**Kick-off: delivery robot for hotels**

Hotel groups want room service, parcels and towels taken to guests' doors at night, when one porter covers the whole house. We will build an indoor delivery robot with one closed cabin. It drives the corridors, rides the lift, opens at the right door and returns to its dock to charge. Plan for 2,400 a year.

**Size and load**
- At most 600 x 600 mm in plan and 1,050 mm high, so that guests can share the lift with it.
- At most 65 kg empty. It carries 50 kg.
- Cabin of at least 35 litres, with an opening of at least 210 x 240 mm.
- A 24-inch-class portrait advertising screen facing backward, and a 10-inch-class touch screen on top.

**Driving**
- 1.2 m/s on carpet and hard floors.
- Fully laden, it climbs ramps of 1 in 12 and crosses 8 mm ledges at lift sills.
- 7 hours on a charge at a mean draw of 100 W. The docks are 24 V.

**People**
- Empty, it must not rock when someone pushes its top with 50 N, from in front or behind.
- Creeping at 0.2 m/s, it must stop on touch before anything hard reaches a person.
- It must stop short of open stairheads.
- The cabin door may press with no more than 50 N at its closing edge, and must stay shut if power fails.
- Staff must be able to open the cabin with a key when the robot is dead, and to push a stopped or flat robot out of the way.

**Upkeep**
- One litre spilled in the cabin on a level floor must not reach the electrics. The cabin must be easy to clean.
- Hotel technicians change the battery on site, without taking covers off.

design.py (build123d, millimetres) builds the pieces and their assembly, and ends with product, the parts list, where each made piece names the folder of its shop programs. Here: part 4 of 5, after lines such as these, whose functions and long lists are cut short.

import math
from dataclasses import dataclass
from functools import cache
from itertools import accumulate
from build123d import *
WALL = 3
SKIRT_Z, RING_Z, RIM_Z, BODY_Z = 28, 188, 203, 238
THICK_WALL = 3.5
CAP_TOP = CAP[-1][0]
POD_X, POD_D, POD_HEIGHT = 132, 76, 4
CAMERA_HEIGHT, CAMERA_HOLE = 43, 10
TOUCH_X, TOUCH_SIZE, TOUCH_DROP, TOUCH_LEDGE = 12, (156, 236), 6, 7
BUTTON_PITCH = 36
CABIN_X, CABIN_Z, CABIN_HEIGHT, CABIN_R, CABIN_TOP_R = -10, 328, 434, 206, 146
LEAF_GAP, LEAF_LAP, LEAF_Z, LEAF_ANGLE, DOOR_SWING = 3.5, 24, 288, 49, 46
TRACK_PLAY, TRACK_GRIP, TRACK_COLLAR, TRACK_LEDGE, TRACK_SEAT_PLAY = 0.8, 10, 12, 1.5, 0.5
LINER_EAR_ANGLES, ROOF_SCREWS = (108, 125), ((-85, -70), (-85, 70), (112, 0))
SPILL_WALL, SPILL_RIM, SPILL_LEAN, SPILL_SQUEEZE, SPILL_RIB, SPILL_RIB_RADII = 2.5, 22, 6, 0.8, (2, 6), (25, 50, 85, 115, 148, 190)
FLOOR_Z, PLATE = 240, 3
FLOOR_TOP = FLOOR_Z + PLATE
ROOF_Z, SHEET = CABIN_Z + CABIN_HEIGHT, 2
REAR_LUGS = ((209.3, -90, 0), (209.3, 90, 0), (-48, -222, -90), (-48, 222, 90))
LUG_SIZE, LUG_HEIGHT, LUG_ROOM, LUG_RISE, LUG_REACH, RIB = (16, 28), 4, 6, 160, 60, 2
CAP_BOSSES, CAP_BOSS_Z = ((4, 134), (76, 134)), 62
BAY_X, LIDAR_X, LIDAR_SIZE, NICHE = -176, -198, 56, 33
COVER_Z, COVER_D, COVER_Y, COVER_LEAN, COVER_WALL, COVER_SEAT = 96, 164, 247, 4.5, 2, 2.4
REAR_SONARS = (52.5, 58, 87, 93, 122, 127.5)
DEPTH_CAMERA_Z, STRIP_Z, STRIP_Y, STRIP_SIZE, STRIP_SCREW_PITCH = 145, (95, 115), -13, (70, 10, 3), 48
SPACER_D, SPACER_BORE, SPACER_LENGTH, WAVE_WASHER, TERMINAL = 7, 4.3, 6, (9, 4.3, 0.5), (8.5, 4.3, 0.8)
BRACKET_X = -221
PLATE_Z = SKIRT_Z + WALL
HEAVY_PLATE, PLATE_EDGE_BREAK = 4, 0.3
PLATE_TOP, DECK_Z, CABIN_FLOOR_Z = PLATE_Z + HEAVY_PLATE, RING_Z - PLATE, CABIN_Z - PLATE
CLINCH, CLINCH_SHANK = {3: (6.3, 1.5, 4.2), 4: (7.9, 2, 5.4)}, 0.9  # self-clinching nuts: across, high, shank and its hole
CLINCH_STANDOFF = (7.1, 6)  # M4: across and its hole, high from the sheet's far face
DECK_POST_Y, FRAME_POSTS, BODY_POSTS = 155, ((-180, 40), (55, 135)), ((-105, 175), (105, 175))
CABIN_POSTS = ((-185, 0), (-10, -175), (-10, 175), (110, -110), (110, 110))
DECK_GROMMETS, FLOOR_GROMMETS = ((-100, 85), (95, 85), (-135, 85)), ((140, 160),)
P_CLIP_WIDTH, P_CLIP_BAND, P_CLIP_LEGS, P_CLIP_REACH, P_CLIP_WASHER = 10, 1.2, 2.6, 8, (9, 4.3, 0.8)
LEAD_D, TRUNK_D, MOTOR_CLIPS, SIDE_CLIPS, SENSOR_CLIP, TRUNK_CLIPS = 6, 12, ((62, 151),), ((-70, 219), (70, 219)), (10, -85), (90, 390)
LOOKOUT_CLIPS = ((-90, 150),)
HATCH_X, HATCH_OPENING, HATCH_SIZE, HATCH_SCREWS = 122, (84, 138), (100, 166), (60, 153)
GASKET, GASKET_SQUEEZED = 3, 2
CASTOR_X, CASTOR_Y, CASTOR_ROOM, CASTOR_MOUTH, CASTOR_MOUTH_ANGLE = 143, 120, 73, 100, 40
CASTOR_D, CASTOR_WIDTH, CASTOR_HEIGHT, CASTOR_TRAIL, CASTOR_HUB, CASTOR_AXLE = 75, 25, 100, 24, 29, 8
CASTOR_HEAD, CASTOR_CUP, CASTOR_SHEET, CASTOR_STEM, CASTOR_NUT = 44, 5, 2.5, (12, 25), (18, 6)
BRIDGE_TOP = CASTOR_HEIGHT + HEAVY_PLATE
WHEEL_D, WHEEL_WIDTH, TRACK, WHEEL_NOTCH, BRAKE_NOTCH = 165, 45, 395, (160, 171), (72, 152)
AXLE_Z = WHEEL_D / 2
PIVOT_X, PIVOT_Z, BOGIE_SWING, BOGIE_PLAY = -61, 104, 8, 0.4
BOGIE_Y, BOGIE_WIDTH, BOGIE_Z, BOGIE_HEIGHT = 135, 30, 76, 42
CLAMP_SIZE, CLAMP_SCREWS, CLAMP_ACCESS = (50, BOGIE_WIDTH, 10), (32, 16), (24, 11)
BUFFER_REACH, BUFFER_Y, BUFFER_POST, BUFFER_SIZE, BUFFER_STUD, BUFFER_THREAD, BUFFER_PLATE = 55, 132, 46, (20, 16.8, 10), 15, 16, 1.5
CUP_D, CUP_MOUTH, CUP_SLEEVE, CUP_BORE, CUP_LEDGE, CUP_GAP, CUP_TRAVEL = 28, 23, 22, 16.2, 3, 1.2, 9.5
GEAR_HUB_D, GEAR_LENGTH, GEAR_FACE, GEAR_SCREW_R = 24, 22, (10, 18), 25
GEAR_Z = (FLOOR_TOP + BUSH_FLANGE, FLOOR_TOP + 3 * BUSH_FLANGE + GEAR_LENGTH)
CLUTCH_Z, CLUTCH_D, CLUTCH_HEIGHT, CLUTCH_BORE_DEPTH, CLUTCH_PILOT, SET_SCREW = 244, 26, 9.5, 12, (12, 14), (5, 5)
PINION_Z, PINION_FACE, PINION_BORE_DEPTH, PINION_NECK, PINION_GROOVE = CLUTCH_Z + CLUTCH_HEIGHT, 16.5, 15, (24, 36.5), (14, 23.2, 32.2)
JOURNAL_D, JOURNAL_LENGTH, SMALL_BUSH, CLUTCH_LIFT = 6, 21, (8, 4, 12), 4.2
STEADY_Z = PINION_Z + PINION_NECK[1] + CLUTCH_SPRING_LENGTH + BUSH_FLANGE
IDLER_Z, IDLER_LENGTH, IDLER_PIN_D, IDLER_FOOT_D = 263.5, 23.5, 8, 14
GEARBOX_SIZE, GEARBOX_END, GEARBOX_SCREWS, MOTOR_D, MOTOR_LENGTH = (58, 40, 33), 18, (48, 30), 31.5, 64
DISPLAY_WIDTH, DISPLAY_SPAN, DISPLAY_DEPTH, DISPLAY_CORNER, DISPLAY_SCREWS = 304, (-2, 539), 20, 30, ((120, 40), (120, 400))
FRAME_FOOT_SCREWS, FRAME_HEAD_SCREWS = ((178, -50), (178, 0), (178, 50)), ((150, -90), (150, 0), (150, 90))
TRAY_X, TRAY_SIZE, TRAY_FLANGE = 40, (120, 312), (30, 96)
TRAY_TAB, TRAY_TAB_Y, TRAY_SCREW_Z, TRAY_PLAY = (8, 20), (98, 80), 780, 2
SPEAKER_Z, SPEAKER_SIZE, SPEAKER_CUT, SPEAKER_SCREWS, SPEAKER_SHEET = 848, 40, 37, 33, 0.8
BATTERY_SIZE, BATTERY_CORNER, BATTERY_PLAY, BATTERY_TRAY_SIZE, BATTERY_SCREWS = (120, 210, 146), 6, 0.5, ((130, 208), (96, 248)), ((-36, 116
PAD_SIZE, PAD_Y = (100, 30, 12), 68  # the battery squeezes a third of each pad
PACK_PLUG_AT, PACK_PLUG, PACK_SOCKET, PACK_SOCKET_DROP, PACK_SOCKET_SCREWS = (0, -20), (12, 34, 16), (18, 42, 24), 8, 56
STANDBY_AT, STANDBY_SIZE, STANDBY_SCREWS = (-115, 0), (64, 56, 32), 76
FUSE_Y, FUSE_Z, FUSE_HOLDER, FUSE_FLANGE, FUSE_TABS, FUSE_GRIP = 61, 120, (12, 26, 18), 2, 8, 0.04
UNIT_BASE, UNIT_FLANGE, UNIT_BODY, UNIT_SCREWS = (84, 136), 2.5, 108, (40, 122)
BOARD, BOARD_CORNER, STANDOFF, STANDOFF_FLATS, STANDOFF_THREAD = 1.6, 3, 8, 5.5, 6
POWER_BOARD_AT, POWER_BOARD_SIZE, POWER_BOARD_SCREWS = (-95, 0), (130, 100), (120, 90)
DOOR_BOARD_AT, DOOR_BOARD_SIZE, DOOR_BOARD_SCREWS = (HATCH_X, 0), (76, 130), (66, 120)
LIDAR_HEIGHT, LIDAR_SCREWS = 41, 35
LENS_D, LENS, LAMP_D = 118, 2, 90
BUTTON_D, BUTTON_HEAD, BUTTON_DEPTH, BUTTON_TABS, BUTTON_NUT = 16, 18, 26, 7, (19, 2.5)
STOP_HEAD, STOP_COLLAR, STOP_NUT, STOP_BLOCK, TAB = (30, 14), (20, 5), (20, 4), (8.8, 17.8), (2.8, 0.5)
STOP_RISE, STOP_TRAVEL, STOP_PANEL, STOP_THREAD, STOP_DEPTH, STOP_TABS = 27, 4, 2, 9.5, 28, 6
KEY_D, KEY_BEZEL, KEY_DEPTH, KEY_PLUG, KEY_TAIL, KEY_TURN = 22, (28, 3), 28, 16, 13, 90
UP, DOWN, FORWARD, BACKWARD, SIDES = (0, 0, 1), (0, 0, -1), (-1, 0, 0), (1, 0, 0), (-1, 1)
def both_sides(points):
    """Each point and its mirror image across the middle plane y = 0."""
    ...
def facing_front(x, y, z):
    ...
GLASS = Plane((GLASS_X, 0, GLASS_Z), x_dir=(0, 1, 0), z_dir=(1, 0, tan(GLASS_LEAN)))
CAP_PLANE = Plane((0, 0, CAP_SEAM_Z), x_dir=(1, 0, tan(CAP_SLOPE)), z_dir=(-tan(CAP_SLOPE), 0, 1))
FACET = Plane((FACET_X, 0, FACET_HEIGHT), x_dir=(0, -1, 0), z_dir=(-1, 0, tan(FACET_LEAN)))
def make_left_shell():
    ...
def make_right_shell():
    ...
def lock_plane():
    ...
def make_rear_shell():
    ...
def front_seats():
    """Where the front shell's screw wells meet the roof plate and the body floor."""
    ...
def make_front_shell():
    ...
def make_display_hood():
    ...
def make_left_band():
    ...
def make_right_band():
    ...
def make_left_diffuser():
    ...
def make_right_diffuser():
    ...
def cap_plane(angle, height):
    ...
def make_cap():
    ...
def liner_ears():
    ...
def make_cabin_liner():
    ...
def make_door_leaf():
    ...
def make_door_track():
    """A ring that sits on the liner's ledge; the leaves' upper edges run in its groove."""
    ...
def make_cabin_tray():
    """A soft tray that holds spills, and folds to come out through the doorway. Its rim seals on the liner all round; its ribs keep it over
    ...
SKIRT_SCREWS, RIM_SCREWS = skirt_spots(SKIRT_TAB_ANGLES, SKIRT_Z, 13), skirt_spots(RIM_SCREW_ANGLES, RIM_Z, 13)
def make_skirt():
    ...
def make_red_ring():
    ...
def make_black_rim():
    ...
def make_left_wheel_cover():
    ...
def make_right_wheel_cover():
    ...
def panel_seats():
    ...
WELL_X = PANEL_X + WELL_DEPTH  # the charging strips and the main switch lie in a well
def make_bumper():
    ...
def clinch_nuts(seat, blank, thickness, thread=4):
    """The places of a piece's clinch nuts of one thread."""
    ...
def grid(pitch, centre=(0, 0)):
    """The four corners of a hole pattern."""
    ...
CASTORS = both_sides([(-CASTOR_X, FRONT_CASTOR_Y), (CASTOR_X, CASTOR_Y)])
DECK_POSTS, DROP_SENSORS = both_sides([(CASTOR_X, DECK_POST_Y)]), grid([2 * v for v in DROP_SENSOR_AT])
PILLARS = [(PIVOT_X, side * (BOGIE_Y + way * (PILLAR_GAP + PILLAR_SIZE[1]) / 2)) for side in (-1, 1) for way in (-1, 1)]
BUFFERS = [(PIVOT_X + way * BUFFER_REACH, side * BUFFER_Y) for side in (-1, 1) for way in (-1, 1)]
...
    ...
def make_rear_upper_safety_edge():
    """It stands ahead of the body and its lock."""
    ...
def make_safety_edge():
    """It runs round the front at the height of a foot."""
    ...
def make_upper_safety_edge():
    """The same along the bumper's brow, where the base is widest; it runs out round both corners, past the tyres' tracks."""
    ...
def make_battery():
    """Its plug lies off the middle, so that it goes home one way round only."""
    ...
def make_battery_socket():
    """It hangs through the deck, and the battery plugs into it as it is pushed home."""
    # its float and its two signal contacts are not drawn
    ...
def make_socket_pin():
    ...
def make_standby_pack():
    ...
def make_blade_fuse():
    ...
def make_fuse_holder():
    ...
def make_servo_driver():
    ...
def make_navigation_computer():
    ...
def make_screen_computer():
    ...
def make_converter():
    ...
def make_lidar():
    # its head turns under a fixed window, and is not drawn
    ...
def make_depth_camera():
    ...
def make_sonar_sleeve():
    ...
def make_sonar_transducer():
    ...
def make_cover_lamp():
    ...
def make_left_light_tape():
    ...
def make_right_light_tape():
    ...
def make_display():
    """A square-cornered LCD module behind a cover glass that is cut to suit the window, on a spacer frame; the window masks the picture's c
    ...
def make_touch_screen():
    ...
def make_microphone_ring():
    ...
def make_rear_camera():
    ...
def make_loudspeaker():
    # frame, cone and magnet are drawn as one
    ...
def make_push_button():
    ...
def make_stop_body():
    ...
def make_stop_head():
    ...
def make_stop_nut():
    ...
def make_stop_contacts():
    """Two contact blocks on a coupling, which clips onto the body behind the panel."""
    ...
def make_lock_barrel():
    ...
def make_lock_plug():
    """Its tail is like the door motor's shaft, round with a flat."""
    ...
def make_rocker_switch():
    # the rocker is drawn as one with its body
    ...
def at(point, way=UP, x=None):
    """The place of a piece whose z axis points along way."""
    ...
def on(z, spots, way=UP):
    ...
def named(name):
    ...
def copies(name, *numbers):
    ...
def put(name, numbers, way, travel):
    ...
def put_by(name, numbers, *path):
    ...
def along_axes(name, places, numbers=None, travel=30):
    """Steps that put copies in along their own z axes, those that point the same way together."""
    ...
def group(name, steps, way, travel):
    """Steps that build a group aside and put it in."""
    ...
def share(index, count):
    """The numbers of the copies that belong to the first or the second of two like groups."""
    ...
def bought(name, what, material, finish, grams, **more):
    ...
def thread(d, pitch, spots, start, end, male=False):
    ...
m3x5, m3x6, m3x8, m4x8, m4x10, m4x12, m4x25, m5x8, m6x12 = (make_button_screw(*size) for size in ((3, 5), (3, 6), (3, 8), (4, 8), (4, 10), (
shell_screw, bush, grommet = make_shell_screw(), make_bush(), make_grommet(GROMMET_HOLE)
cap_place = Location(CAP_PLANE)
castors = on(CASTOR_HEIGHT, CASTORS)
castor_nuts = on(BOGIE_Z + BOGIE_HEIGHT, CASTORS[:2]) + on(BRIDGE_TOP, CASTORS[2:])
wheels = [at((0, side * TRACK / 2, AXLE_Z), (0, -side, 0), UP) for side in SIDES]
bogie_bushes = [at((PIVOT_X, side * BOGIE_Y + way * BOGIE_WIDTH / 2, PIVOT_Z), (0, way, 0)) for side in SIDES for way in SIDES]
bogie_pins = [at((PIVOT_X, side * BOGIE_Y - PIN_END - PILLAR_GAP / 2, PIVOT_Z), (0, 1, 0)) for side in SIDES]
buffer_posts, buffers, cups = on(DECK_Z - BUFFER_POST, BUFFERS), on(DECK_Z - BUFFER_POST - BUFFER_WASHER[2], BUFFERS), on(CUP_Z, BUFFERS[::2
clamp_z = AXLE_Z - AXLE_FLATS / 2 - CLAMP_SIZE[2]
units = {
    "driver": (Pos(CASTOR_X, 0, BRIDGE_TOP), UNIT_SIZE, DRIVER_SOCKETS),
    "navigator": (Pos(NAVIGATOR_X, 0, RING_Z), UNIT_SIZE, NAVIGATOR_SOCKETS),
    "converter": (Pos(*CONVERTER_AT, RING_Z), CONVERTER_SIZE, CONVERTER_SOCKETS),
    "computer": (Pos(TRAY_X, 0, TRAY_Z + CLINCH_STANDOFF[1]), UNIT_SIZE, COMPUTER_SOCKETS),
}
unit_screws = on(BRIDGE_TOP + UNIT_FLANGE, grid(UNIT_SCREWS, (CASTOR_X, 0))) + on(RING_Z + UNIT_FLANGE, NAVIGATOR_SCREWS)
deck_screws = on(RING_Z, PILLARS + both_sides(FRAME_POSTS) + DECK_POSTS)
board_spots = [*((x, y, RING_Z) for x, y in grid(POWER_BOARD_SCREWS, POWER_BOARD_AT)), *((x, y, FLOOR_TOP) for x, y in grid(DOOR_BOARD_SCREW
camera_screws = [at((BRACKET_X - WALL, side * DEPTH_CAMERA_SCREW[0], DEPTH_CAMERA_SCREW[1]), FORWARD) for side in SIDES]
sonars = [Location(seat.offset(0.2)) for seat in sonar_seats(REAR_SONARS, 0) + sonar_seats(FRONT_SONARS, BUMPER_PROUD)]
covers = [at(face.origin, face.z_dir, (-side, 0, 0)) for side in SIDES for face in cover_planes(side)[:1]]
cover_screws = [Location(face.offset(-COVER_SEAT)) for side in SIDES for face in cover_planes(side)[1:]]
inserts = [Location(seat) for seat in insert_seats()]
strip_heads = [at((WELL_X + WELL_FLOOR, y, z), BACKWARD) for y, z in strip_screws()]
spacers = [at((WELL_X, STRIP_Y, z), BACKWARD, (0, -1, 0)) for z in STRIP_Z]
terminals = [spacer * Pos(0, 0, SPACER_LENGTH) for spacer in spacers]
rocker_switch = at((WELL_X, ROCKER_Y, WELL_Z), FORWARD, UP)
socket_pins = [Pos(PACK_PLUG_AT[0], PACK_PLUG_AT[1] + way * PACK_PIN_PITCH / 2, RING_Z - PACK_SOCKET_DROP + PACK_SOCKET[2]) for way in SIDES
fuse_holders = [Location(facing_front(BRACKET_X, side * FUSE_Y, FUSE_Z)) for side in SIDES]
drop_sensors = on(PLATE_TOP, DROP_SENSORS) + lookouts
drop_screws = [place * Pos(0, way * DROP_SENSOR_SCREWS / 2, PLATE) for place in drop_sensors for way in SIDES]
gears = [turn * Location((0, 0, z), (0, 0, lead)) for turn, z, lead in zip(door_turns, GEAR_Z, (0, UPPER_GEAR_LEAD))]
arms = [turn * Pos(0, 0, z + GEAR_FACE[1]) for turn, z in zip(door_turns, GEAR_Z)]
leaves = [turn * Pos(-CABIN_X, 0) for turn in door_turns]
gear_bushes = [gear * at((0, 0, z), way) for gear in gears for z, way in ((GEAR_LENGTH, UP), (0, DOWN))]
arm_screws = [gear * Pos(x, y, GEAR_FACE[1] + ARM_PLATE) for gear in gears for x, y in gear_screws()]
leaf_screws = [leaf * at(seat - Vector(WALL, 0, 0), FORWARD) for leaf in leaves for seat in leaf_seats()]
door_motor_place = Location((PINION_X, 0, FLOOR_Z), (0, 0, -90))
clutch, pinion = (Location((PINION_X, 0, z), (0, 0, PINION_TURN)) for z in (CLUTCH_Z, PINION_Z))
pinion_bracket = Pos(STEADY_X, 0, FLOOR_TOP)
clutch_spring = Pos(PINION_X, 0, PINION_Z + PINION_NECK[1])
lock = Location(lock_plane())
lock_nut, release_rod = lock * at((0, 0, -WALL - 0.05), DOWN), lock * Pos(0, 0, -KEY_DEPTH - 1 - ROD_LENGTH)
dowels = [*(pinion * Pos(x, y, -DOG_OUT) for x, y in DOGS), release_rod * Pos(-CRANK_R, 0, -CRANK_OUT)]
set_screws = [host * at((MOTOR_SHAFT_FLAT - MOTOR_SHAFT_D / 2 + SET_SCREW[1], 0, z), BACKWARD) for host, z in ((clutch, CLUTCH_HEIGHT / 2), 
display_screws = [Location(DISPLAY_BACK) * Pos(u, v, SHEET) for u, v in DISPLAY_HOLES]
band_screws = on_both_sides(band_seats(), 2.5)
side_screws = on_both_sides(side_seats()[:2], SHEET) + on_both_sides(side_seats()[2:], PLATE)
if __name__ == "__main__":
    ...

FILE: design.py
    cap_screws = [cap_place * at((x, y, CAP_BOSS_Z - SHEET), DOWN) for x, y in both_sides(CAP_BOSSES)]
    tray_screws = [at((x + SHEET - CLINCH[4][1] if way > 0 else x - 3 * SHEET, y, TRAY_SCREW_Z), FORWARD) for way, x, y in TRAY_TABS]
    speakers = [at((TRAY_CREST.X, side * TRAY_SIZE[1] / 2, SPEAKER_Z), (0, side, 0), UP) for side in SIDES]
    speaker_screws = [speaker * Pos(u, v, SPEAKER_SHEET) for speaker in speakers for u, v in grid((SPEAKER_SCREWS,) * 2)]
    buttons = [cap_place * Location(FACET) * Pos(u * BUTTON_PITCH, 0) for u in (-1, 1, 0)]
    button_nuts = [button * at((0, 0, -WALL), DOWN) for button in buttons[:2]]
    rear_camera = cap_place * Location(cap_plane(90, CAMERA_HEIGHT))
    touch_screen = cap_place * Pos(TOUCH_X, 0, CAP_TOP - TOUCH_DROP)
    microphones = cap_place * Pos(POD_X, 0, CAP_TOP + POD_HEIGHT - WALL)

    sheets = {
        "Deck": (Pos(0, 0, DECK_Z), deck_blank(), PLATE),
        "Front bracket": (at((BRACKET_X, 0, 0), BACKWARD, (0, 1, 0)), front_bracket_blank(), SHEET),
        "Body floor": (Pos(0, 0, FLOOR_Z), body_floor_blank(), PLATE),
        "Back frame": (Location(DISPLAY_BACK), back_frame_blank(), SHEET),
        "Cabin floor": (Pos(0, 0, CABIN_FLOOR_Z), cabin_floor_blank(), PLATE),
        "Roof plate": (Pos(0, 0, ROOF_Z), roof_plate_blank(), SHEET),
        "Head tray": (Pos(0, 0, TRAY_Z), head_tray_blank(), SHEET),
    }
    nut_hosts, nuts = zip(*((name, place) for name, sheet in sheets.items() for place in clinch_nuts(*sheet)))
    speaker_nuts = clinch_nuts(*sheets["Head tray"], thread=3)
    rib_nuts = sorted(clinch_nuts(*sheets["Back frame"])[:len(TRUNK_CLIPS)], key=lambda place: place.position.Z)
    lead_clips = [*(at((x, y, DECK_Z), DOWN, (0, -y, 0)) for x, y in both_sides(SIDE_CLIPS)), *(at((x, y, FLOOR_TOP), UP, (0, -y, 0)) for x, y in both_sides(LOOKOUT_CLIPS)),
                  at((*SENSOR_CLIP, FLOOR_TOP), UP, (0, -1, 0))]
    trunk_clips = [*(at((x, y, DECK_Z), DOWN, (0, -y, 0)) for x, y in both_sides(MOTOR_CLIPS)), *(nut * at((0, 0, -SHEET), DOWN, FORWARD) for nut in rib_nuts)]
    clip_seats = [clip * Pos(0, 0, P_CLIP_LEGS) for clip in lead_clips + trunk_clips]

    castor_head, castor_fork, castor_wheel, castor_nut = make_castor_head(), make_castor_fork(), make_castor_wheel(), make_castor_nut()
    pillar, bogie_pin, axle_clamp, clamp_screw, battery_pad = make_bogie_pillar(), make_bogie_pin(), make_axle_clamp(), make_clamp_screw(), make_battery_pad()
    stator, rotor, tyre, buffer_post, buffer_stud, buffer = make_hub_stator(), make_hub_rotor(), make_hub_tyre(), make_buffer_post(), make_buffer_stud(), make_rubber_buffer()
    standoff, frame_post, deck_post, body_post, cabin_post = make_standoff(), make_frame_post(), make_deck_post(), make_body_post(), make_cabin_post()
    drop_sensor, terminal_spacer, ring_terminal, wave_washer = make_drop_sensor(), make_terminal_spacer(), make_ring_terminal(), make_wave_washer()
    buffer_washer, spring_cup, pitch_spring = make_buffer_washer(), make_spring_cup(), make_pitch_spring()
    socket_pin, fuse_holder, blade_fuse, dowel, set_screw = make_socket_pin(), make_fuse_holder(), make_blade_fuse(), make_dowel(), make_set_screw()
    sleeve, transducer, lens, lamp, insert = make_sonar_sleeve(), make_sonar_transducer(), make_cover_lens(), make_cover_lamp(), make_cover_insert()
    clinch_nut, speaker_nut, lead_clip, trunk_clip, clip_washer = make_clinch_nut(4), make_clinch_nut(3), make_p_clip(LEAD_D), make_p_clip(TRUNK_D), make_clip_washer()
    strip, door_gear, door_leaf, sensor = make_charging_strip(), make_door_gear(), make_door_leaf(), make_door_sensor()
    loudspeaker, push_button, button_nut, clinch_standoff = make_loudspeaker(), make_push_button(), make_button_nut(), make_clinch_standoff()

    assembly = Compound(children=[
        Pos(0, 0, PLATE_Z) * make_bottom_plate(),  # Bottom plate-1
        *[place * drop_sensor for place in drop_sensors],  # Drop sensor
        *[place * m3x6 for place in drop_screws],  # Drop sensor screw
        Pos(*STANDBY_AT, PLATE_TOP) * make_standby_pack(),  # Standby pack-1
        *[place * m4x8 for place in on(PLATE_TOP + UNIT_FLANGE, STANDBY_SPOTS)],  # Standby pack screw, nylon lock patch
        Pos(CASTOR_X, 0, CASTOR_HEIGHT) * make_castor_bridge(),  # Castor bridge-1
        *[place * m4x8 for place in on(PLATE_TOP + HEAVY_PLATE, BRIDGE_SCREWS)],  # Bridge screw, thread lock
        *[place * castor_head for place in castors],  # Castor head
        *[place * castor_fork for place in castors],  # Castor fork
        *[place * castor_wheel for place in castors],  # Castor wheel
        *[place * castor_nut for place in castor_nuts],  # Castor nut, thread lock
        *[place * deck_post for place in on(BRIDGE_TOP, DECK_POSTS)],  # Deck post
        *[place * m6x12 for place in on(CASTOR_HEIGHT, DECK_POSTS, DOWN)],  # Deck post screw, thread lock
        Pos(0, -BOGIE_Y, BOGIE_Z) * make_left_bogie(),  # Left bogie-1
        Pos(0, BOGIE_Y, BOGIE_Z) * make_right_bogie(),  # Right bogie-1
        *[place * bush for place in bogie_bushes],  # Bogie bush
        *[place * bogie_pin for place in bogie_pins],  # Bogie pin
        *[place * pillar for place in on(PLATE_TOP, PILLARS)],  # Bogie pillar
        *[place * stator for place in wheels],  # Hub stator
        *[place * rotor for place in wheels],  # Hub rotor
        *[place * tyre for place in wheels],  # Hub tyre
        *[Pos(0, side * BOGIE_Y, clamp_z) * axle_clamp for side in SIDES],  # Axle clamp
        *[place * clamp_screw for side in SIDES for place in on(clamp_z, grid(CLAMP_SCREWS, (0, side * BOGIE_Y)), DOWN)],  # Clamp screw, thread lock
        *[place * frame_post for place in on(PLATE_TOP, both_sides(FRAME_POSTS))],  # Frame post
        *[place * m6x12 for place in on(PLATE_Z, PILLARS + both_sides(FRAME_POSTS), DOWN)],  # Plate screw, thread lock
        *[place * buffer_post for place in buffer_posts],  # Buffer post
        *[place * m6x12 for place in on(RING_Z, BUFFERS)],  # Buffer post screw, thread lock
        *[place * buffer_stud for place in buffers],  # Buffer stud
        *[place * buffer for place in buffers],  # Rubber buffer
        *[place * buffer_washer for place in buffers],  # Buffer washer
        *[place * spring_cup for place in cups],  # Spring cup
        *[place * Pos(0, 0, CUP_SEAT) * pitch_spring for place in cups],  # Pitch spring
        *[Pos(0, side * PAD_Y, DECK_Z - PAD_SIZE[2]) * battery_pad for side in SIDES],  # Battery pad
        Pos(0, 0, PLATE_Z) * make_battery(),  # Battery-1
        Pos(0, 0, PLATE_Z - PLATE) * make_battery_tray(),  # Battery tray-1
        *[place * m4x8 for place in on(PLATE_Z - PLATE, both_sides(BATTERY_SCREWS), DOWN)],  # Battery screw, thread lock
        units["navigator"][0] * make_navigation_computer(),  # Navigation computer-1
        units["driver"][0] * make_servo_driver(),  # Servo driver-1
        *[place * m4x8 for place in unit_screws],  # Unit screw, thread lock

        sheets["Deck"][0] * make_deck(),  # Deck-1
        *[place * m6x12 for place in deck_screws],  # Deck screw, thread lock
        *[place * grommet for place in on(RING_Z, both_sides(DECK_GROMMETS))],  # Deck grommet
        Pos(*PACK_PLUG_AT, RING_Z) * make_battery_socket(),  # Battery socket-1
        *[place * socket_pin for place in socket_pins],  # Socket pin
        *[place * m3x6 for place in on(RING_Z + PLATE, PACK_SOCKET_SPOTS)],  # Socket screw
        *[place * body_post for place in on(RING_Z, both_sides(BODY_POSTS))],  # Body post
        *[place * m6x12 for place in on(DECK_Z, both_sides(BODY_POSTS), DOWN)],  # Body post screw, thread lock
        Pos(LIDAR_X, 0, RING_Z) * make_lidar(),  # Lidar-1
        *[place * m3x6 for place in on(DECK_Z, grid((LIDAR_SCREWS,) * 2, (LIDAR_X, 0)), DOWN)],  # Lidar screw
        sheets["Front bracket"][0] * make_front_bracket(),  # Front bracket-1
        *[place * m4x8 for place in on(RING_Z, BRACKET_SCREWS)],  # Bracket screw, thread lock
        *[place * fuse_holder for place in fuse_holders],  # Fuse holder
        fuse_holders[0] * Pos(0, 0, FUSE_FLANGE) * blade_fuse,  # Auxiliary fuse-1
        fuse_holders[1] * Pos(0, 0, FUSE_FLANGE) * blade_fuse,  # Main fuse-1
        Location(facing_front(BRACKET_X, 0, DEPTH_CAMERA_Z)) * make_depth_camera(),  # Depth camera-1
        *[place * m4x8 for place in camera_screws],  # Camera screw
        units["converter"][0] * make_converter(),  # Converter-1
        *[place * m4x8 for place in on(RING_Z + UNIT_FLANGE, CONVERTER_SPOTS)],  # Converter screw
        *[Pos(spot) * standoff for spot in board_spots],  # Standoff
        Pos(*POWER_BOARD_AT, RING_Z + STANDOFF) * make_power_board(),  # Power board-1
        Pos(*DOOR_BOARD_AT, FLOOR_TOP + STANDOFF) * make_door_board(),  # Door board-1
        *[Pos(x, y, z + STANDOFF + BOARD) * m3x6 for x, y, z in board_spots],  # Board screw

        Location() * make_skirt(),  # Skirt-1
        Location() * make_safety_edge(),  # Safety edge-1
        Location() * make_rear_safety_edge(),  # Rear safety edge-1
        Location() * make_rear_upper_safety_edge(),  # Rear upper safety edge-1
        *[place * m4x8 for place in on(SKIRT_Z, SKIRT_SCREWS, DOWN)],  # Skirt screw, nylon lock patch
        Location() * make_bumper(),  # Bumper-1
        Location() * make_upper_safety_edge(),  # Upper safety edge-1
        *[at(seat - Vector(WALL, 0, 0), FORWARD) * m4x8 for seat in panel_seats()],  # Bumper screw, nylon lock patch
        *[Location(facing_front(WELL_X, STRIP_Y, z)) * strip for z in STRIP_Z],  # Charging strip
        *[place * m3x5 for place in strip_heads],  # Strip screw, nylon lock patch
        *[place * terminal_spacer for place in spacers],  # Terminal spacer
        *[place * ring_terminal for place in terminals],  # Ring terminal
        *[place * Pos(0, 0, TERMINAL[2]) * wave_washer for place in terminals],  # Wave washer
        *[place * Pos(0, 0, TERMINAL[2] + WAVE_WASHER[2]) * m4x10 for place in terminals],  # Terminal screw
        rocker_switch * make_rocker_switch(),  # Main switch-1
        *[place * sleeve for place in sonars],  # Sonar sleeve
        *[place * transducer for place in sonars],  # Sonar transducer
        covers[0] * make_left_wheel_cover(),  # Left wheel cover-1
        covers[1] * make_right_wheel_cover(),  # Right wheel cover-1
        *[place * Pos(0, 0, 1 - COVER_WALL - LENS) * lens for place in covers],  # Cover lens
        *[place * Pos(0, 0, 1 - COVER_WALL - LENS - WALL) * lamp for place in covers],  # Cover lamp
        *[place * insert for place in inserts],  # Cover insert
        *[place * m3x8 for place in cover_screws],  # Cover screw, nylon lock patch
        Location() * make_red_ring(),  # Red ring-1
        Location() * make_black_rim(),  # Black rim-1
        *[place * m4x25 for place in on(RIM_Z + WALL, RIM_SCREWS)],  # Rim screw, nylon lock patch

        sheets["Body floor"][0] * make_body_floor(),  # Body floor-1
        *[place * m6x12 for place in on(FLOOR_TOP, both_sides(BODY_POSTS))],  # Body floor screw, thread lock
        *[place * grommet for place in on(FLOOR_TOP, both_sides(FLOOR_GROMMETS))],  # Floor grommet
        *[place * cabin_post for place in on(FLOOR_TOP, CABIN_POSTS)],  # Cabin post
        Pos(CABIN_X, 0, FLOOR_TOP) * make_door_spindle(),  # Door spindle-1
        *[place * m6x12 for place in on(FLOOR_Z, [*CABIN_POSTS, (CABIN_X, 0)], DOWN)],  # Cabin post screw, thread lock
        Pos(IDLER_X, IDLER_Y, FLOOR_TOP) * make_idler_pin(),  # Idler pin-1
        at((IDLER_X, IDLER_Y, FLOOR_Z), DOWN) * m5x8,  # Idler pin screw, thread lock-1
        door_motor_place * make_door_motor(),  # Door motor-1
        clutch * Pos(0, 0, FLOOR_Z - CLUTCH_Z) * make_door_motor_shaft(),  # Door motor shaft-1
        *[place * m4x8 for place in on(FLOOR_TOP, MOTOR_SCREWS)],  # Motor screw, thread lock
        clutch * make_clutch_hub(),  # Clutch hub-1
        pinion * make_door_pinion(),  # Door pinion-1
        clutch_spring * make_clutch_spring(),  # Clutch spring-1
        *[place * dowel for place in dowels],  # Dowel
        *[place * set_screw for place in set_screws],  # Set screw, thread lock
        pinion_bracket * make_pinion_bracket(),  # Pinion bracket-1
        at((PINION_X, 0, STEADY_Z), DOWN) * make_pinion_bush(),  # Pinion bush-1
        *[place * m4x10 for place in on(FLOOR_TOP + PLATE, STEADY_SCREWS)],  # Pinion bracket screw, thread lock
        Location((IDLER_X, IDLER_Y, IDLER_Z), (0, 0, IDLER_TURN)) * make_door_idler(),  # Door idler-1
        Location((IDLER_X, IDLER_Y, IDLER_CLIP_Z), (0, 0, -90)) * make_clip(6),  # Idler clip-1
        *[place * door_gear for place in gears],  # Door gear
        *[place * bush for place in gear_bushes],  # Gear bush
        arms[0] * make_lower_arm(),  # Lower arm-1
        arms[1] * make_upper_arm(),  # Upper arm-1
        *[place * m4x12 for place in arm_screws],  # Arm screw, thread lock
        Location((CABIN_X, 0, SPINDLE_CLIP_Z), (0, 0, 90)) * make_clip(9),  # Spindle clip-1
        *[place * sensor for place in SENSORS],  # Door sensor
        *[place * m3x6 for place in on(FLOOR_TOP + PLATE, SENSOR_SCREWS)],  # Sensor screw
        *[place * door_leaf for place in leaves],  # Door leaf
        *[place * m4x8 for place in leaf_screws],  # Leaf screw, nylon lock patch

        Location() * make_rear_shell(),  # Rear shell-1
        *[place * m4x10 for place in on(FLOOR_TOP + LUG_HEIGHT, [lug[:2] for lug in REAR_LUGS])],  # Rear shell screw, nylon lock patch
        lock * make_lock_barrel(),  # Lock barrel-1
        lock * make_lock_plug(),  # Lock plug-1
        lock_nut * make_lock_nut(),  # Lock nut-1
        release_rod * make_release_rod(),  # Release rod-1
        sheets["Back frame"][0] * make_back_frame(),  # Back frame-1

        *[place * m4x8 for place in on(FLOOR_TOP + SHEET, FRAME_FOOT_SCREWS)],  # Frame screw, thread lock
        Location(GLASS) * make_display(),  # Display-1
        *[place * m4x8 for place in display_screws],  # Display screw, thread lock
        Location() * make_display_hood(),  # Display hood-1
        sheets["Cabin floor"][0] * make_cabin_floor(),  # Cabin floor-1
        *[place * m6x12 for place in on(CABIN_Z, [*CABIN_POSTS, (CABIN_X, 0)])],  # Cabin floor screw, thread lock
        Pos(HATCH_X, 0, CABIN_Z) * make_hatch_gasket(),  # Hatch gasket-1
        Pos(HATCH_X, 0, CABIN_Z + GASKET_SQUEEZED) * make_service_hatch(),  # Service hatch-1
        *[place * m3x8 for place in on(CABIN_Z + GASKET_SQUEEZED + SHEET, HATCH_SPOTS)],  # Hatch screw
        Pos(CABIN_X, 0, CABIN_Z) * make_cabin_tray(),  # Cabin tray-1
        Location() * make_cabin_liner(),  # Cabin liner-1
        Pos(CABIN_X, 0) * make_door_track(),  # Door track-1
        *[place * m4x8 for place in on(CABIN_Z + WALL, liner_ears())],  # Liner screw, nylon lock patch
        sheets["Roof plate"][0] * make_roof_plate(),  # Roof plate-1
        *[place * m4x8 for place in on(ROOF_Z + SHEET, FRAME_HEAD_SCREWS) + on(ROOF_Z - THICK_WALL, ROOF_SCREWS, DOWN)],  # Roof screw, nylon lock patch

        Location() * make_left_shell(),  # Left shell-1
        Location() * make_right_shell(),  # Right shell-1
        Location() * make_left_band(),  # Left band-1
        Location() * make_right_band(),  # Right band-1
        Location() * make_left_light_tape(),  # Left light tape-1
        Location() * make_right_light_tape(),  # Right light tape-1
        Location() * make_left_diffuser(),  # Left diffuser-1
        Location() * make_right_diffuser(),  # Right diffuser-1
        *[place * shell_screw for place in band_screws],  # Band screw
        *[place * shell_screw for place in side_screws],  # Side shell screw
        Location() * make_front_shell(),  # Front shell-1
        *[at(seat - Vector(WALL, 0, 0), FORWARD) * m4x8 for seat in front_seats()],  # Front shell screw, nylon lock patch

        cap_place * make_cap(),  # Cap-1
        touch_screen * make_touch_screen(),  # Touch screen-1
        microphones * make_microphone_ring(),  # Microphone ring-1
        rear_camera * make_rear_camera(),  # Rear camera-1
        *[place * push_button for place in buttons[:2]],  # Push button
        buttons[2] * make_stop_body(),  # Stop button-1
        buttons[2] * make_stop_head(),  # Stop head-1
        buttons[2] * Pos(0, 0, STOP_PANEL - WALL) * make_stop_nut(),  # Stop nut-1
        buttons[2] * make_stop_contacts(),  # Stop contacts-1
        *[place * button_nut for place in button_nuts],  # Button nut
        sheets["Head tray"][0] * make_head_tray(),  # Head tray-1
        *[place * shell_screw for place in cap_screws],  # Cap screw
        *[place * loudspeaker for place in speakers],  # Loudspeaker
        *[place * m3x6 for place in speaker_screws],  # Speaker screw
        *[place * clinch_standoff for place in on(TRAY_Z, COMPUTER_SPOTS)],  # Computer standoff
        units["computer"][0] * make_screen_computer(),  # Screen computer-1
        *[place * m4x8 for place in on(TRAY_Z + CLINCH_STANDOFF[1] + UNIT_FLANGE, COMPUTER_SPOTS)],  # Computer screw
        *[place * m4x10 for place in tray_screws],  # Tray screw, nylon lock patch

        *[place * clinch_nut for place in nuts],  # Clinch nut
        *[place * speaker_nut for place in speaker_nuts],  # Speaker nut
        *[place * lead_clip for place in lead_clips],  # Lead clip
        *[place * trunk_clip for place in trunk_clips],  # Trunk clip
        *[place * clip_washer for place in clip_seats],  # Clip washer
        *[place * Pos(0, 0, P_CLIP_WASHER[2]) * m4x10 for place in clip_seats],  # Clip screw
    ])

    def first(count):
        return range(1, count + 1)

    def nut_numbers(sheet):
        return [n for n, host in enumerate(nut_hosts, 1) if host == sheet]

    def nutted(sheet):
        """Steps that lay a sheet-metal piece down and press its nuts in."""
        return [put(sheet, [1], UP, 20), *along_axes("Clinch nut", nuts, nut_numbers(sheet), 6)]

    def clip_steps(name, numbers):
        clips, before = (lead_clips, 0) if name == "Lead clip" else (trunk_clips, len(lead_clips))
        seats = [before + n for n in numbers]
        return [*along_axes(name, clips, numbers, 20), *along_axes("Clip washer", clip_seats, seats, 12), *along_axes("Clip screw", clip_seats, seats, 14)]

    def whole(names, n, way, travel):
        """The step that puts in a bought unit with all its parts."""
        return {"put": [f"{name}-{n}" for name in names], "from": [round(v, 4) for v in way], "travel": travel}

    def castor_steps(n):
        return [whole(("Castor head", "Castor fork", "Castor wheel"), n, DOWN, 80), put("Castor nut", [n], UP, 25)]

    def bogie_group(k, hand, side):
        return group(f"{hand.lower()} bogie", [
            put(f"{hand} bogie", [1], UP, 40), *along_axes("Bogie bush", bogie_bushes, share(k, 2), 15), put("Bogie pin", [k + 1], (0, side, 0), 50),
            *(put("Bogie pillar", [n], (0, way * side, 0), 20) for n, way in zip(share(k, 2), SIDES)),
            whole(("Hub stator", "Hub rotor", "Hub tyre"), k + 1, DOWN, 60), put("Axle clamp", [k + 1], DOWN, 30), put("Clamp screw", share(k, 4), DOWN, 30), *castor_steps(k + 1),
        ], UP, 160)

    def buffer_group(n):
        """The buffer is tightened on its post first; a front post then takes its cup and spring from above."""
        sprung = [put("Spring cup", [(n + 1) // 2], UP, 70), put("Pitch spring", [(n + 1) // 2], UP, 50)] if n % 2 else []
        return group(f"buffer {n}", [put("Buffer post", [n], UP, 20), put("Buffer washer", [n], DOWN, 10), whole(("Buffer stud", "Rubber buffer"), n, DOWN, 25), *sprung], DOWN, 20)

    def board_steps(k, board):
        return [put("Standoff", share(k, 4), UP, 15), put(board, [1], UP, 60), put("Board screw", share(k, 4), UP, 15)]

    def gear_group(k, arm):
        return group(f"door gear {k + 1}", [
            put("Door gear", [k + 1], UP, 30), *along_axes("Gear bush", gear_bushes, share(k, 2), 15),
            put(arm, [1], UP, 20), put("Arm screw", share(k, 3), UP, 15),
        ], UP, 90)

    def sonar_steps(numbers):
        return [whole(("Sonar sleeve", "Sonar transducer"), n, Plane(sonars[n - 1]).z_dir, 25) for n in numbers]

    def cover_group(k, hand):
        out = Plane(covers[k]).z_dir
        steps = [put(f"{hand} wheel cover", [1], out, 20), put("Cover lens", [k + 1], -out, 25), put("Cover lamp", [k + 1], -out, 25)]
        return [*group(f"{hand.lower()} wheel cover", steps, out, 30), *along_axes("Cover screw", cover_screws, share(k, 3), 20)]

    def side_group(k, hand, side):
        out, inward = (0, side, 0), (0, -side, 0)
        band = [put(f"{hand} band", [1], out, 20), put(f"{hand} light tape", [1], out, 60), put(f"{hand} diffuser", [1], out, 60)]
        steps = [put(f"{hand} shell", [1], out, 20), *group(f"{hand.lower()} band", band, inward, 130), put("Band screw", share(k, 3), inward, 20)]
        return [*group(f"{hand.lower()} side", steps, out, 150), put("Side shell screw", [*share(k, 2), 5 + k], inward, 18)]

    cap_up, facet_out, lock_out = CAP_PLANE.z_dir, Plane(buttons[0]).z_dir, lock_plane().z_dir
    base = [
        put("Bottom plate", [1], UP, 20), put("Drop sensor", first(4), UP, 20), put("Drop sensor screw", first(8), UP, 20),
        put("Standby pack", [1], UP, 20), put("Standby pack screw", first(2), UP, 12),
        *group("castor bridge", [
            put("Castor bridge", [1], UP, 40), put("Deck post", first(2), UP, 20), put("Deck post screw", first(2), DOWN, 20), *castor_steps(3), *castor_steps(4),
            put("Servo driver", [1], UP, 100), put("Unit screw", share(0, 4), UP, 20),
        ], UP, 200),
        put("Bridge screw", first(4), UP, 12),
        *bogie_group(0, "Left", -1), *bogie_group(1, "Right", 1), put("Frame post", first(4), UP, 20), put("Plate screw", first(8), DOWN, 20),
        *group("deck", [
            *nutted("Deck"), put("Deck grommet", first(6), UP, 12), put("Battery pad", first(2), DOWN, 20),
            {"put": ["Battery socket-1", *copies("Socket pin", 1, 2)], "from": list(UP), "travel": 15}, put("Socket screw", first(2), UP, 12),
            *clip_steps("Lead clip", first(4)), *clip_steps("Trunk clip", first(2)),
            *(step for n in first(4) for step in buffer_group(n)), put("Buffer post screw", first(4), UP, 20),
            put("Lidar", [1], UP, 20), put("Lidar screw", first(4), DOWN, 12),
            *group("front bracket", [*nutted("Front bracket"), put("Fuse holder", first(2), FORWARD, 35)], DOWN, 20), put("Bracket screw", first(2), UP, 15),
            put("Converter", [1], UP, 60), put("Converter screw", first(2), UP, 12), put("Navigation computer", [1], UP, 60), put("Unit screw", share(1, 4), UP, 12), *board_steps(0, "Power board"),
        ], UP, 120),
        put("Deck screw", first(len(deck_screws)), UP, 20),
        *group("skirt", [put("Skirt", [1], UP, 20), *along_axes("Cover insert", inserts, travel=10), put("Safety edge", [1], FORWARD, 180),
                         put("Rear safety edge", [1], BACKWARD, 120), put("Rear upper safety edge", [1], BACKWARD, 120)], DOWN, 200), put("Skirt screw", first(8), DOWN, 15),
        put("Depth camera", [1], FORWARD, 40), put("Camera screw", first(2), FORWARD, 30), put("Auxiliary fuse", [1], FORWARD, 40), put("Main fuse", [1], FORWARD, 40),
        *group("bumper", [
            put("Bumper", [1], FORWARD, 20), put("Upper safety edge", [1], FORWARD, 140), put("Charging strip", first(2), FORWARD, 10), put("Strip screw", first(4), BACKWARD, 12),
            *(put(name, first(2), BACKWARD, 15) for name in ("Terminal spacer", "Ring terminal", "Wave washer", "Terminal screw")), put("Main switch", [1], FORWARD, 35),
            *sonar_steps(range(len(REAR_SONARS) + 1, len(sonars) + 1)),
        ], FORWARD, 170),
        put("Bumper screw", first(4), FORWARD, 45),
        *sonar_steps(first(len(REAR_SONARS))),
        *cover_group(0, "Left"), *cover_group(1, "Right"),
        put("Red ring", [1], UP, 70), put("Black rim", [1], UP, 60), put("Rim screw", first(8), UP, 60),
        *group("battery", [put("Battery tray", [1], UP, 20), put("Battery", [1], UP, 20)], DOWN, 160), put("Battery screw", first(6), DOWN, 15),
    ]
    door_drive = [
        *nutted("Body floor"), put("Floor grommet", first(2), UP, 12),
        put("Body post", first(4), DOWN, 20), put("Body floor screw", first(4), UP, 20),
        put("Cabin post", first(5), UP, 20), put("Door spindle", [1], UP, 20), put("Cabin post screw", first(6), DOWN, 20),
        put("Idler pin", [1], UP, 20), put("Idler pin screw", [1], DOWN, 15),
        whole(("Door motor", "Door motor shaft"), 1, DOWN, 30), put("Motor screw", first(4), UP, 12),
        put("Door sensor", first(2), UP, 20), put("Sensor screw", first(4), UP, 25), *clip_steps("Lead clip", (5, 6, 7)),
        *along_axes("Drop sensor", drop_sensors, (5, 6), 15), *along_axes("Drop sensor screw", drop_screws, share(2, 4), 18),
        put("Clutch hub", [1], UP, 35), *along_axes("Set screw", set_screws, [1], 12),
        *group("door pinion", [put("Door pinion", [1], UP, 20), put("Dowel", first(2), DOWN, 15)], UP, 35), put("Clutch spring", [1], UP, 30),
        *gear_group(0, "Lower arm"), put("Door idler", [1], UP, 35), put("Idler clip", [1], (0, 1, 0), 15),
        *group("pinion bracket", [put("Pinion bracket", [1], UP, 20), put("Pinion bush", [1], DOWN, 8)], UP, 40), put("Pinion bracket screw", first(2), UP, 12),
        *board_steps(1, "Door board"),
        *gear_group(1, "Upper arm"), put("Spindle clip", [1], (0, -1, 0), 20),
    ]
    head = [
        put("Cap", [1], cap_up, 20), put("Touch screen", [1], cap_up, 25), put("Microphone ring", [1], -cap_up, 100),
        put_by("Rear camera", [1], Plane(rear_camera).z_dir * -15, (0, 0, -80)),
        put("Push button", first(2), facet_out, 40), whole(("Stop button", "Stop head"), 1, facet_out, 40),
        put("Button nut", first(2), -facet_out, 36), put("Stop nut", [1], -facet_out, 15), put("Stop contacts", [1], -facet_out, 15),
        *group("head tray", [
            *nutted("Head tray"), *along_axes("Speaker nut", speaker_nuts, travel=6), *along_axes("Loudspeaker", speakers, travel=25), *along_axes("Speaker screw", speaker_screws, travel=12),
            put("Computer standoff", first(4), DOWN, 10), put("Screen computer", [1], UP, 140), put("Computer screw", first(4), UP, 12),
        ], -cap_up, 90),
        put("Cap screw", first(4), -cap_up, 20),
    ]
    body = [
        *door_drive,
        put("Rear shell", [1], UP, 120), put("Rear shell screw", first(4), UP, 15),
        {"group": "display", "steps": [
            put("Display", [1], GLASS.z_dir, 20), *group("back frame", [*nutted("Back frame"), *clip_steps("Trunk clip", (3, 4))], -GLASS.z_dir, 20),
            *along_axes("Display screw", display_screws, travel=15), put("Display hood", [1], GLASS.z_dir, 20),
        ]},
        {"put": ["@display"], "path": [[-2, 0, 0], [round(450 * v, 2) for v in GLASS.y_dir]]},
        put_by("Frame screw", first(3), (0, 0, 50), (-70, 0, 0), (0, 0, 620)),
        put_by("Lock nut", [1], (-90, 0, 0), (0, 0, 60), (-500, 0, 0)),
        *group("release", [
            whole(("Lock barrel", "Lock plug"), 1, lock_out, 20), put("Release rod", [1], -lock_out, 20), *along_axes("Set screw", set_screws, [2], 12), put("Dowel", [3], -lock_out, 15),
        ], lock_out, 210),
        {"group": "cabin floor", "steps": [*nutted("Cabin floor"), put("Hatch gasket", [1], UP, 10), put("Service hatch", [1], UP, 20), put("Hatch screw", first(4), UP, 12)]},
        {"put": ["@cabin floor"], "path": [[0, 0, 5], [-460, 0, 0]]}, put("Cabin floor screw", first(6), UP, 20), put_by("Cabin tray", [1], (0, 0, 5), (-460, 0, 0)),
        {"group": "liner", "steps": [put("Cabin liner", [1], UP, 20), put("Door track", [1], UP, 100), *group("roof plate", nutted("Roof plate"), UP, 40), put("Roof screw", share(1, 3), DOWN, 15)]},
        {"put": ["@liner"], "path": [[-2.5, 0, SPILL_RIM + 1], [-460, 0, 0]]},
        *(put_by("Liner screw", (n, n + 2), (0, 0, 400), (0, 120 * side, 0)) for n, side in enumerate(SIDES, 1)), put("Roof screw", share(0, 3), UP, 15),
        *side_group(0, "Left", -1), *side_group(1, "Right", 1),
        *group("head", head, UP, 130), put("Tray screw", first(4), FORWARD, 20),
        *(put_by("Door leaf", [n], (0, 0, -TRACK_GRIP - 1), (-120, 0, 0)) for n in first(2)), *along_axes("Leaf screw", leaf_screws, travel=40),
        put("Front shell", [1], FORWARD, 130), put("Front shell screw", first(4), FORWARD, 40),
    ]
    order = [*base, *group("body", body, UP, 60), put("Body post screw", first(4), DOWN, 180)]

    white, black, grey, steel = "#f4efec plastic", "#0c0c10 plastic", "#34363c plastic", "dark grey paint"
    hub_motor = "hub servo motor 6.5 inch, 24 V 150 W, 5 N m, with encoder, 10 N m spring brake and solid tyre"
    castor = "swivel castor 75 x 25, stem M12 x 25, offset 24, 60 kg"
    rubber_buffer = "rubber foot with stud 20 x 10, M6 x 15, 17 kg"
    door_motor = "worm gear motor 24 V 10 rpm, 3.5 N m, 58 x 40, shaft 8 mm, with encoder"
    sonar = "ultrasonic sensor 40 kHz, 12 V, RS485, in a sleeve for flush mounting"
    stop_button = "emergency stop button 16 mm, 30 mm head, twist release, 2 NC"
    drawer_connector = "floating drawer connector, 2 x 50 A and 2 signal contacts, for a panel"
    key_lock = "cam lock 22 mm, 20 across its flats, quarter turn with a detent at each end, 8 mm tail with a flat"
    composite_bush = ("flanged composite bush 12 x 14 x 9, flange 20", "mild steel strip with sintered bronze and PTFE lining", "tin-plated steel", 3.96)
    snap_grommet = ("nylon snap-in grommet, 20 mm hole, 17 mm bore, 3 mm panel", "PA6", "black plastic", 0.8)
    light_tape = ("addressable zigzag LED tape 24 V 4 W, bends edgewise, 8 x 420, self-adhesive", "silicone", "white plastic", 14)
    standard_parts = {
        "ISO7380 M3x5": ("Strip screw",), "ISO7380 M3x8": ("Cover screw", "Hatch screw"),
        "ISO7380 M3x6": ("Lidar screw", "Board screw", "Sensor screw", "Drop sensor screw", "Speaker screw", "Socket screw"),
        "ISO7380 M4x8": ("Bridge screw", "Battery screw", "Unit screw", "Bracket screw", "Camera screw", "Converter screw", "Skirt screw", "Bumper screw", "Motor screw", "Leaf screw",
                         "Frame screw", "Display screw", "Liner screw", "Roof screw", "Front shell screw", "Computer screw", "Standby pack screw"),
        "ISO7380 M4x10": ("Terminal screw", "Pinion bracket screw", "Rear shell screw", "Clip screw", "Tray screw"),
        "ISO7380 M4x12": ("Arm screw",), "ISO7380 M4x25": ("Rim screw",), "ISO7380 M5x8": ("Idler pin screw",),
        "ISO7380 M6x12": ("Deck post screw", "Plate screw", "Buffer post screw", "Deck screw", "Body post screw", "Body floor screw", "Cabin post screw", "Cabin floor screw"),
        "ISO4035 M12": ("Castor nut",), "ISO4762 M6x20": ("Clamp screw",), "ISO7089 M4": ("Clip washer",), "DIN137 M4": ("Wave washer",),
        "ISO4026 M5x5": ("Set screw",), "ISO2338 4x12": ("Dowel",), "DIN6799 6": ("Idler clip",), "DIN6799 9": ("Spindle clip",),
        "CLINCH M4": ("Clinch nut",), "CLINCH M3": ("Speaker nut",), "STANDOFF M4x6": ("Computer standoff",), "INSERT M3x3": ("Cover insert",),
        "TAPPING 3.5x13": ("Band screw", "Side shell screw", "Cap screw"),
    }
    makes = {
        ("ABS", white): ("Left shell", "Right shell", "Rear shell", "Front shell", "Display hood", "Cap", "Door leaf"),
        ("ABS", black): ("Left band", "Right band", "Black rim"),
        ("ABS", grey): ("Skirt", "Bumper", "Left wheel cover", "Right wheel cover"),
        ("ABS", "#e8403c plastic"): ("Red ring",),
        ("ABS", "light grey plastic"): ("Cabin liner", "Door track"),
        ("TPE", "light grey rubber"): ("Cabin tray",),
        ("PC", "#c45cf0 plastic"): ("Left diffuser", "Right diffuser"),
        ("acrylic", "#2f9bff plastic"): ("Cover lens",),
        ("mild steel S235", steel): ("Bottom plate", "Castor bridge", "Deck", "Body floor", "Cabin floor", "Lower arm", "Upper arm", "Battery tray", "Pinion bracket"),
        ("steel DC01", steel): ("Service hatch", "Front bracket", "Back frame", "Roof plate", "Head tray"),
        ("aluminium 6061-T6", "aluminium"): ("Frame post", "Deck post", "Buffer post", "Body post", "Cabin post", "Left bogie", "Right bogie", "Bogie pillar", "Axle clamp", "Door gear", "Release rod"),
        ("stainless steel 303", "stainless steel"): ("Bogie pin", "Door spindle", "Idler pin", "Door pinion"),
        ("brass C360", "brass"): ("Door idler", "Clutch hub"),
        ("acetal (POM)", "black plastic"): ("Spring cup",),
        ("spring steel", "steel"): ("Pitch spring", "Clutch spring"),
        ("brass C360", "nickel"): ("Charging strip",),
        ("foam", "black foam"): ("Battery pad", "Hatch gasket"),
        ("FR4", "green plastic"): ("Power board", "Door board"),
    }
    pieces = {
        **{name: {"folder": name.lower().replace(" ", "_"), "material": material, "finish": finish} for (material, finish), names in makes.items() for name in names},
        **{named(name): {"bought": what} for what, names in standard_parts.items() for name in names},
        **bought("Castor head", castor, "zinc steel", "zinc steel", 69, threads=thread(CASTOR_STEM[0], 1.75, [(0, 0)], 0, CASTOR_STEM[1], True)),
        **bought("Castor fork", castor, "zinc steel", "zinc steel", 118),
        **bought("Castor wheel", castor, "rubber", "grey", 101),
        **bought("Hub stator", hub_motor, "steel", "steel", 1800),
        **bought("Hub rotor", hub_motor, "aluminium", "black paint", 1050),
        **bought("Hub tyre", hub_motor, "rubber", "black rubber", 420),
        **bought("Bogie bush", *composite_bush), **bought("Gear bush", *composite_bush),
        **bought("Pinion bush", "flanged composite bush 6 x 8 x 4, flange 12", *composite_bush[1:3], 1.13),
        **bought("Lead clip", "nylon P-clip 6 mm, 10 wide, M4, black", "pa6", "black plastic", 0.65, flexible=True),
        **bought("Trunk clip", "nylon P-clip 12 mm, 10 wide, M4, black", "pa6", "black plastic", 0.95, flexible=True),
        **bought("Deck grommet", *snap_grommet, flexible=True), **bought("Floor grommet", *snap_grommet, flexible=True),
        **bought("Buffer stud", rubber_buffer, "zinc steel", "zinc steel", 5.79, threads=thread(6, 1, [(0, 0)], 0, BUFFER_STUD, True)),
        **bought("Rubber buffer", rubber_buffer, "rubber", "black rubber", 2.72),
        **bought("Buffer washer", "large washer DIN 440 M6, 22 x 6.6 x 2", "zinc steel", "zinc steel", 5.4),
        **bought("Terminal spacer", "round spacer M4, 7 x 4.3 x 6, brass, nickel-plated", "brass", "nickel", 1.2),
        **bought("Ring terminal", "insulated ring terminal M4, blue, 1.5 to 2.5 mm2", "copper", "tin-plated copper", 0.83),
        **bought("Safety edge", "safety edge 20 x 30, 640 long, chain of closed contacts 24 V 1 A, self-adhesive", "rubber", "black rubber", 235),
        **bought("Upper safety edge", "safety edge 13 x 22, 580 long, chain of closed contacts 24 V 1 A, self-adhesive", "rubber", "black rubber", 140),
        **bought("Rear safety edge", "safety edge 20 x 31, 530 long, chain of closed contacts 24 V 1 A, self-adhesive", "rubber", "black rubber", 200),
        **bought("Rear upper safety edge", "safety edge 20 x 31, 550 long, chain of closed contacts 24 V 1 A, self-adhesive", "rubber", "black rubber", 210),
        **bought("Drop sensor", "infrared time-of-flight floor sensor 12 V, range 2 m, RS485, 14 x 26 x 12", "ABS", "black plastic", 6),
        **bought("Standoff", "male-female hexagon standoff M3 x 8 + 6, 5.5 across flats, brass", "brass", "brass", 1.78,
                 threads=thread(3, 0.5, [(0, 0)], -0.75, -STANDOFF_THREAD, True) + thread(3, 0.5, [(0, 0)], STANDOFF, STANDOFF - STANDOFF_THREAD)),
        **bought("Battery", "lithium battery pack 24 V 40 Ah, with protection board, thermistor and RS485 charge gauge", "ABS", "blue plastic", 5800),
        **bought("Battery socket", drawer_connector, "PA6", "black plastic", 20), **bought("Socket pin", drawer_connector, "brass", "brass", 3.6),
        **bought("Standby pack", "lithium standby pack 24 V 0.8 Ah, with its own charger, protection board and thermistor", "ABS", "blue plastic", 190),
        **bought("Fuse holder", "snap-in panel holder for a blade fuse, 32 V 30 A, 6.3 mm tabs", "PA6", "black plastic", 9),
        **bought("Main fuse", "blade fuse 32 V 30 A, ISO 8820-3 type C", "PA6", "green plastic", 1.4),
        **bought("Auxiliary fuse", "blade fuse 32 V 7.5 A, ISO 8820-3 type C", "PA6", "brown plastic", 1.4),
        **bought("Servo driver", "two-channel servo driver 24 V, 2 x 15 A, CAN, with a stop input that slows before it brakes", "aluminium", "black paint", 430),
        **bought("Navigation computer", "fanless navigation computer 12 V 15 W, with inertial sensor, CAN, RS485 and 24 V inputs", "aluminium", "aluminium", 650),
        **bought("Screen computer", "fanless Android computer 12 V 10 W, with amplifier, Wi-Fi and 4G", "aluminium", "aluminium", 420),
        **bought("Converter", "DC-DC converter 24 V to 12 V, 10 A", "aluminium", "aluminium", 190),
        **bought("Lidar", "scanning lidar 12 V 2 W, 56 x 56 x 41", "PC", "black plastic", 110, threads=thread(3, 0.5, grid((LIDAR_SCREWS,) * 2), 0, 5)),
        **bought("Depth camera", "time-of-flight depth camera 5 V 3 W, USB", "aluminium", "black paint", 95),
        **bought("Sonar sleeve", sonar, "ABS", "chrome", 3), **bought("Sonar transducer", sonar, "aluminium", "black paint", 4),
        **bought("Cover lamp", "round LED light panel 12 V 1.5 W, 90 mm, self-adhesive", "PC", "white plastic", 22),
        **bought("Left light tape", *light_tape), **bought("Right light tape", *light_tape),
        **bought("Main switch", "round rocker switch, hole 20, on-off, 10 A 250 V", "pa6", "black plastic", 5.7),
        **bought("Door motor", door_motor, "zinc alloy", "zinc alloy", 400, threads=thread(4, 0.7, grid(GEARBOX_SCREWS, (GEARBOX_SIZE[0] / 2 - GEARBOX_END, 0)), 0, -6)),
        **bought("Door motor shaft", door_motor, "steel", "steel", 19),
        **bought("Door sensor", "inductive proximity sensor 18 x 18 x 36, 4 mm, 10 to 30 V, NPN", "ABS", "yellow plastic", 20),
        **bought("Lock barrel", key_lock, "zinc alloy", "chrome", 36, threads=thread(KEY_D, 1, [(0, 0)], 0, -KEY_DEPTH / 2, True)),
        **bought("Lock plug", key_lock, "zinc alloy", "chrome", 40),
        **bought("Lock nut", "thin panel nut M22x1, hexagon 25, 3 thick, brass", "brass", "nickel", 4.5, threads=thread(KEY_D, 1, [(0, 0)], 0, 3)),
        **bought("Display", "23.8-inch LCD display module 313 x 535, with a cover glass cut to size, 12 V 25 W", "glass", "#c2e6f4 plastic", 3600,
                 threads=thread(4, 0.7, DISPLAY_HOLES, -DISPLAY_DEPTH, 10 - DISPLAY_DEPTH)),
        **bought("Touch screen", "10.1-inch touch screen with cover glass, 12 V 5 W", "glass", black, 480),
        **bought("Microphone ring", "six-microphone ring, USB, 5 V, with an adhesive gasket", "FR4", black, 18),
        **bought("Rear camera", "camera module 2 MP, USB, 5 V, 10 mm barrel", "ABS", black, 6),
        **bought("Loudspeaker", "full-range loudspeaker 40 x 40, 4 ohm, 3 W", "zinc steel", "black paint", 44),
        **bought("Push button", "panel push button 16 mm, momentary, flush, 3 A", "stainless steel 304", "stainless steel", 16, threads=thread(BUTTON_D, 1, [(0, 0)], 0, -13, True)),
        **bought("Stop button", stop_button, "pa6", "yellow plastic", 5, threads=thread(BUTTON_D, 1, [(0, 0)], -STOP_THREAD, -0.5, True)),
        **bought("Stop nut", stop_button, "pa6", "grey plastic", 1.5, threads=thread(BUTTON_D, 1, [(0, 0)], 0.1 - STOP_PANEL - STOP_NUT[1], -STOP_PANEL)),
        **bought("Stop contacts", stop_button, "pa6", "grey plastic", 5),
        **bought("Stop head", stop_button, "pa6", "red plastic", 6),
        **bought("Button nut", "thin panel nut M16x1, hexagon 19, 2.5 thick, brass", "brass", "nickel", 2.62, threads=thread(BUTTON_D, 1, [(0, 0)], 0, BUTTON_NUT[1])),
    }

    hands = ("left", "right")
    bodies = {"frame": ["Bottom plate-1"]}
    joints = []
    for k, (hand, side, arm) in enumerate(zip(hands, SIDES, ("Lower arm", "Upper arm"))):
        bodies[f"{hand} bogie"] = [f"{hand.title()} bogie-1", f"Hub stator-{k + 1}", f"Axle clamp-{k + 1}", *copies("Clamp screw", *share(k, 4)),
                                   *copies("Bogie bush", *share(k, 2)), f"Castor head-{k + 1}", *copies("Castor nut", k + 1)]
        bodies[f"{hand} wheel"] = [f"Hub rotor-{k + 1}", f"Hub tyre-{k + 1}"]
        bodies[f"{hand} door"] = [f"Door gear-{k + 1}", f"{arm}-1", f"Door leaf-{k + 1}", *copies("Gear bush", *share(k, 2)), *copies("Arm screw", *share(k, 3)),
                                  *copies("Leaf screw", *share(k, 4))]
        bodies[f"{hand} spring cup"] = [f"Spring cup-{k + 1}"]
        joints += [
            {"name": f"{hand} suspension", "type": "hinge", "on": "frame", "moves": f"{hand} bogie", "at": [PIVOT_X, side * BOGIE_Y, PIVOT_Z], "axis": [0, 1, 0],
             "range": [-BOGIE_SWING, BOGIE_SWING], "holds_by": "load"},
            {"name": f"{hand} spring cup", "type": "slide", "on": "frame", "moves": f"{hand} spring cup", "at": list(cups[k].position), "axis": [0, 0, 1], "range": [0, CUP_TRAVEL]},
            {"name": f"{hand} wheel", "type": "hinge", "on": f"{hand} bogie", "moves": f"{hand} wheel", "at": [0, side * TRACK / 2, AXLE_Z], "axis": [0, -1, 0]},
            {"name": f"{hand} door", "type": "hinge", "on": "frame", "moves": f"{hand} door", "at": [CABIN_X, 0, GEAR_Z[k] + GEAR_LENGTH / 2], "axis": [0, 0, -side], "range": [0, DOOR_SWING]},
        ]
    for n, ((x, y), carrier) in enumerate(zip(CASTORS, ("left bogie", "right bogie", "frame", "frame")), 1):
        bodies[f"castor fork {n}"], bodies[f"castor wheel {n}"] = [f"Castor fork-{n}"], [f"Castor wheel-{n}"]
        joints += [
            {"name": f"castor swivel {n}", "type": "hinge", "on": carrier, "moves": f"castor fork {n}", "at": [x, y, CASTOR_HEIGHT], "axis": [0, 0, 1]},
            {"name": f"castor wheel {n}", "type": "hinge", "on": f"castor fork {n}", "moves": f"castor wheel {n}", "at": [x + CASTOR_TRAIL, y, CASTOR_D / 2], "axis": [0, -1, 0]},
        ]
    bodies.update({"clutch hub": ["Door motor shaft-1", "Clutch hub-1", *copies("Set screw", 1)], "door pinion": ["Door pinion-1", *copies("Dowel", 1, 2)], "door idler": ["Door idler-1"],
                   "release": ["Lock plug-1", "Release rod-1", "Dowel-3", *copies("Set screw", 2)], "stop head": ["Stop head-1"]})
    joints += [
        {"name": "door pinion", "type": "hinge", "on": "frame", "moves": "clutch hub", "at": [PINION_X, 0, FLOOR_Z], "axis": [0, 0, 1]},
        {"name": "clutch", "type": "slide", "on": "clutch hub", "moves": "door pinion", "at": [PINION_X, 0, PINION_Z], "axis": [0, 0, 1], "range": [0, CLUTCH_LIFT]},
        {"name": "release", "type": "hinge", "on": "frame", "moves": "release", "at": list(lock.position), "axis": list(-lock_out), "range": [0, KEY_TURN], "holds_by": ["Lock plug-1", "Lock barrel-1"]},
        {"name": "door idler", "type": "hinge", "on": "frame", "moves": "door idler", "at": [IDLER_X, IDLER_Y, IDLER_Z + IDLER_LENGTH / 2], "axis": [0, 0, 1]},
        {"name": "stop", "type": "slide", "on": "frame", "moves": "stop head", "at": list(buttons[2].position), "axis": list(-facet_out), "range": [0, STOP_TRAVEL], "holds_by": ["Stop head-1", "Stop button-1"]},
        # the stop's head also turns to let go; only its push is a joint
    ]
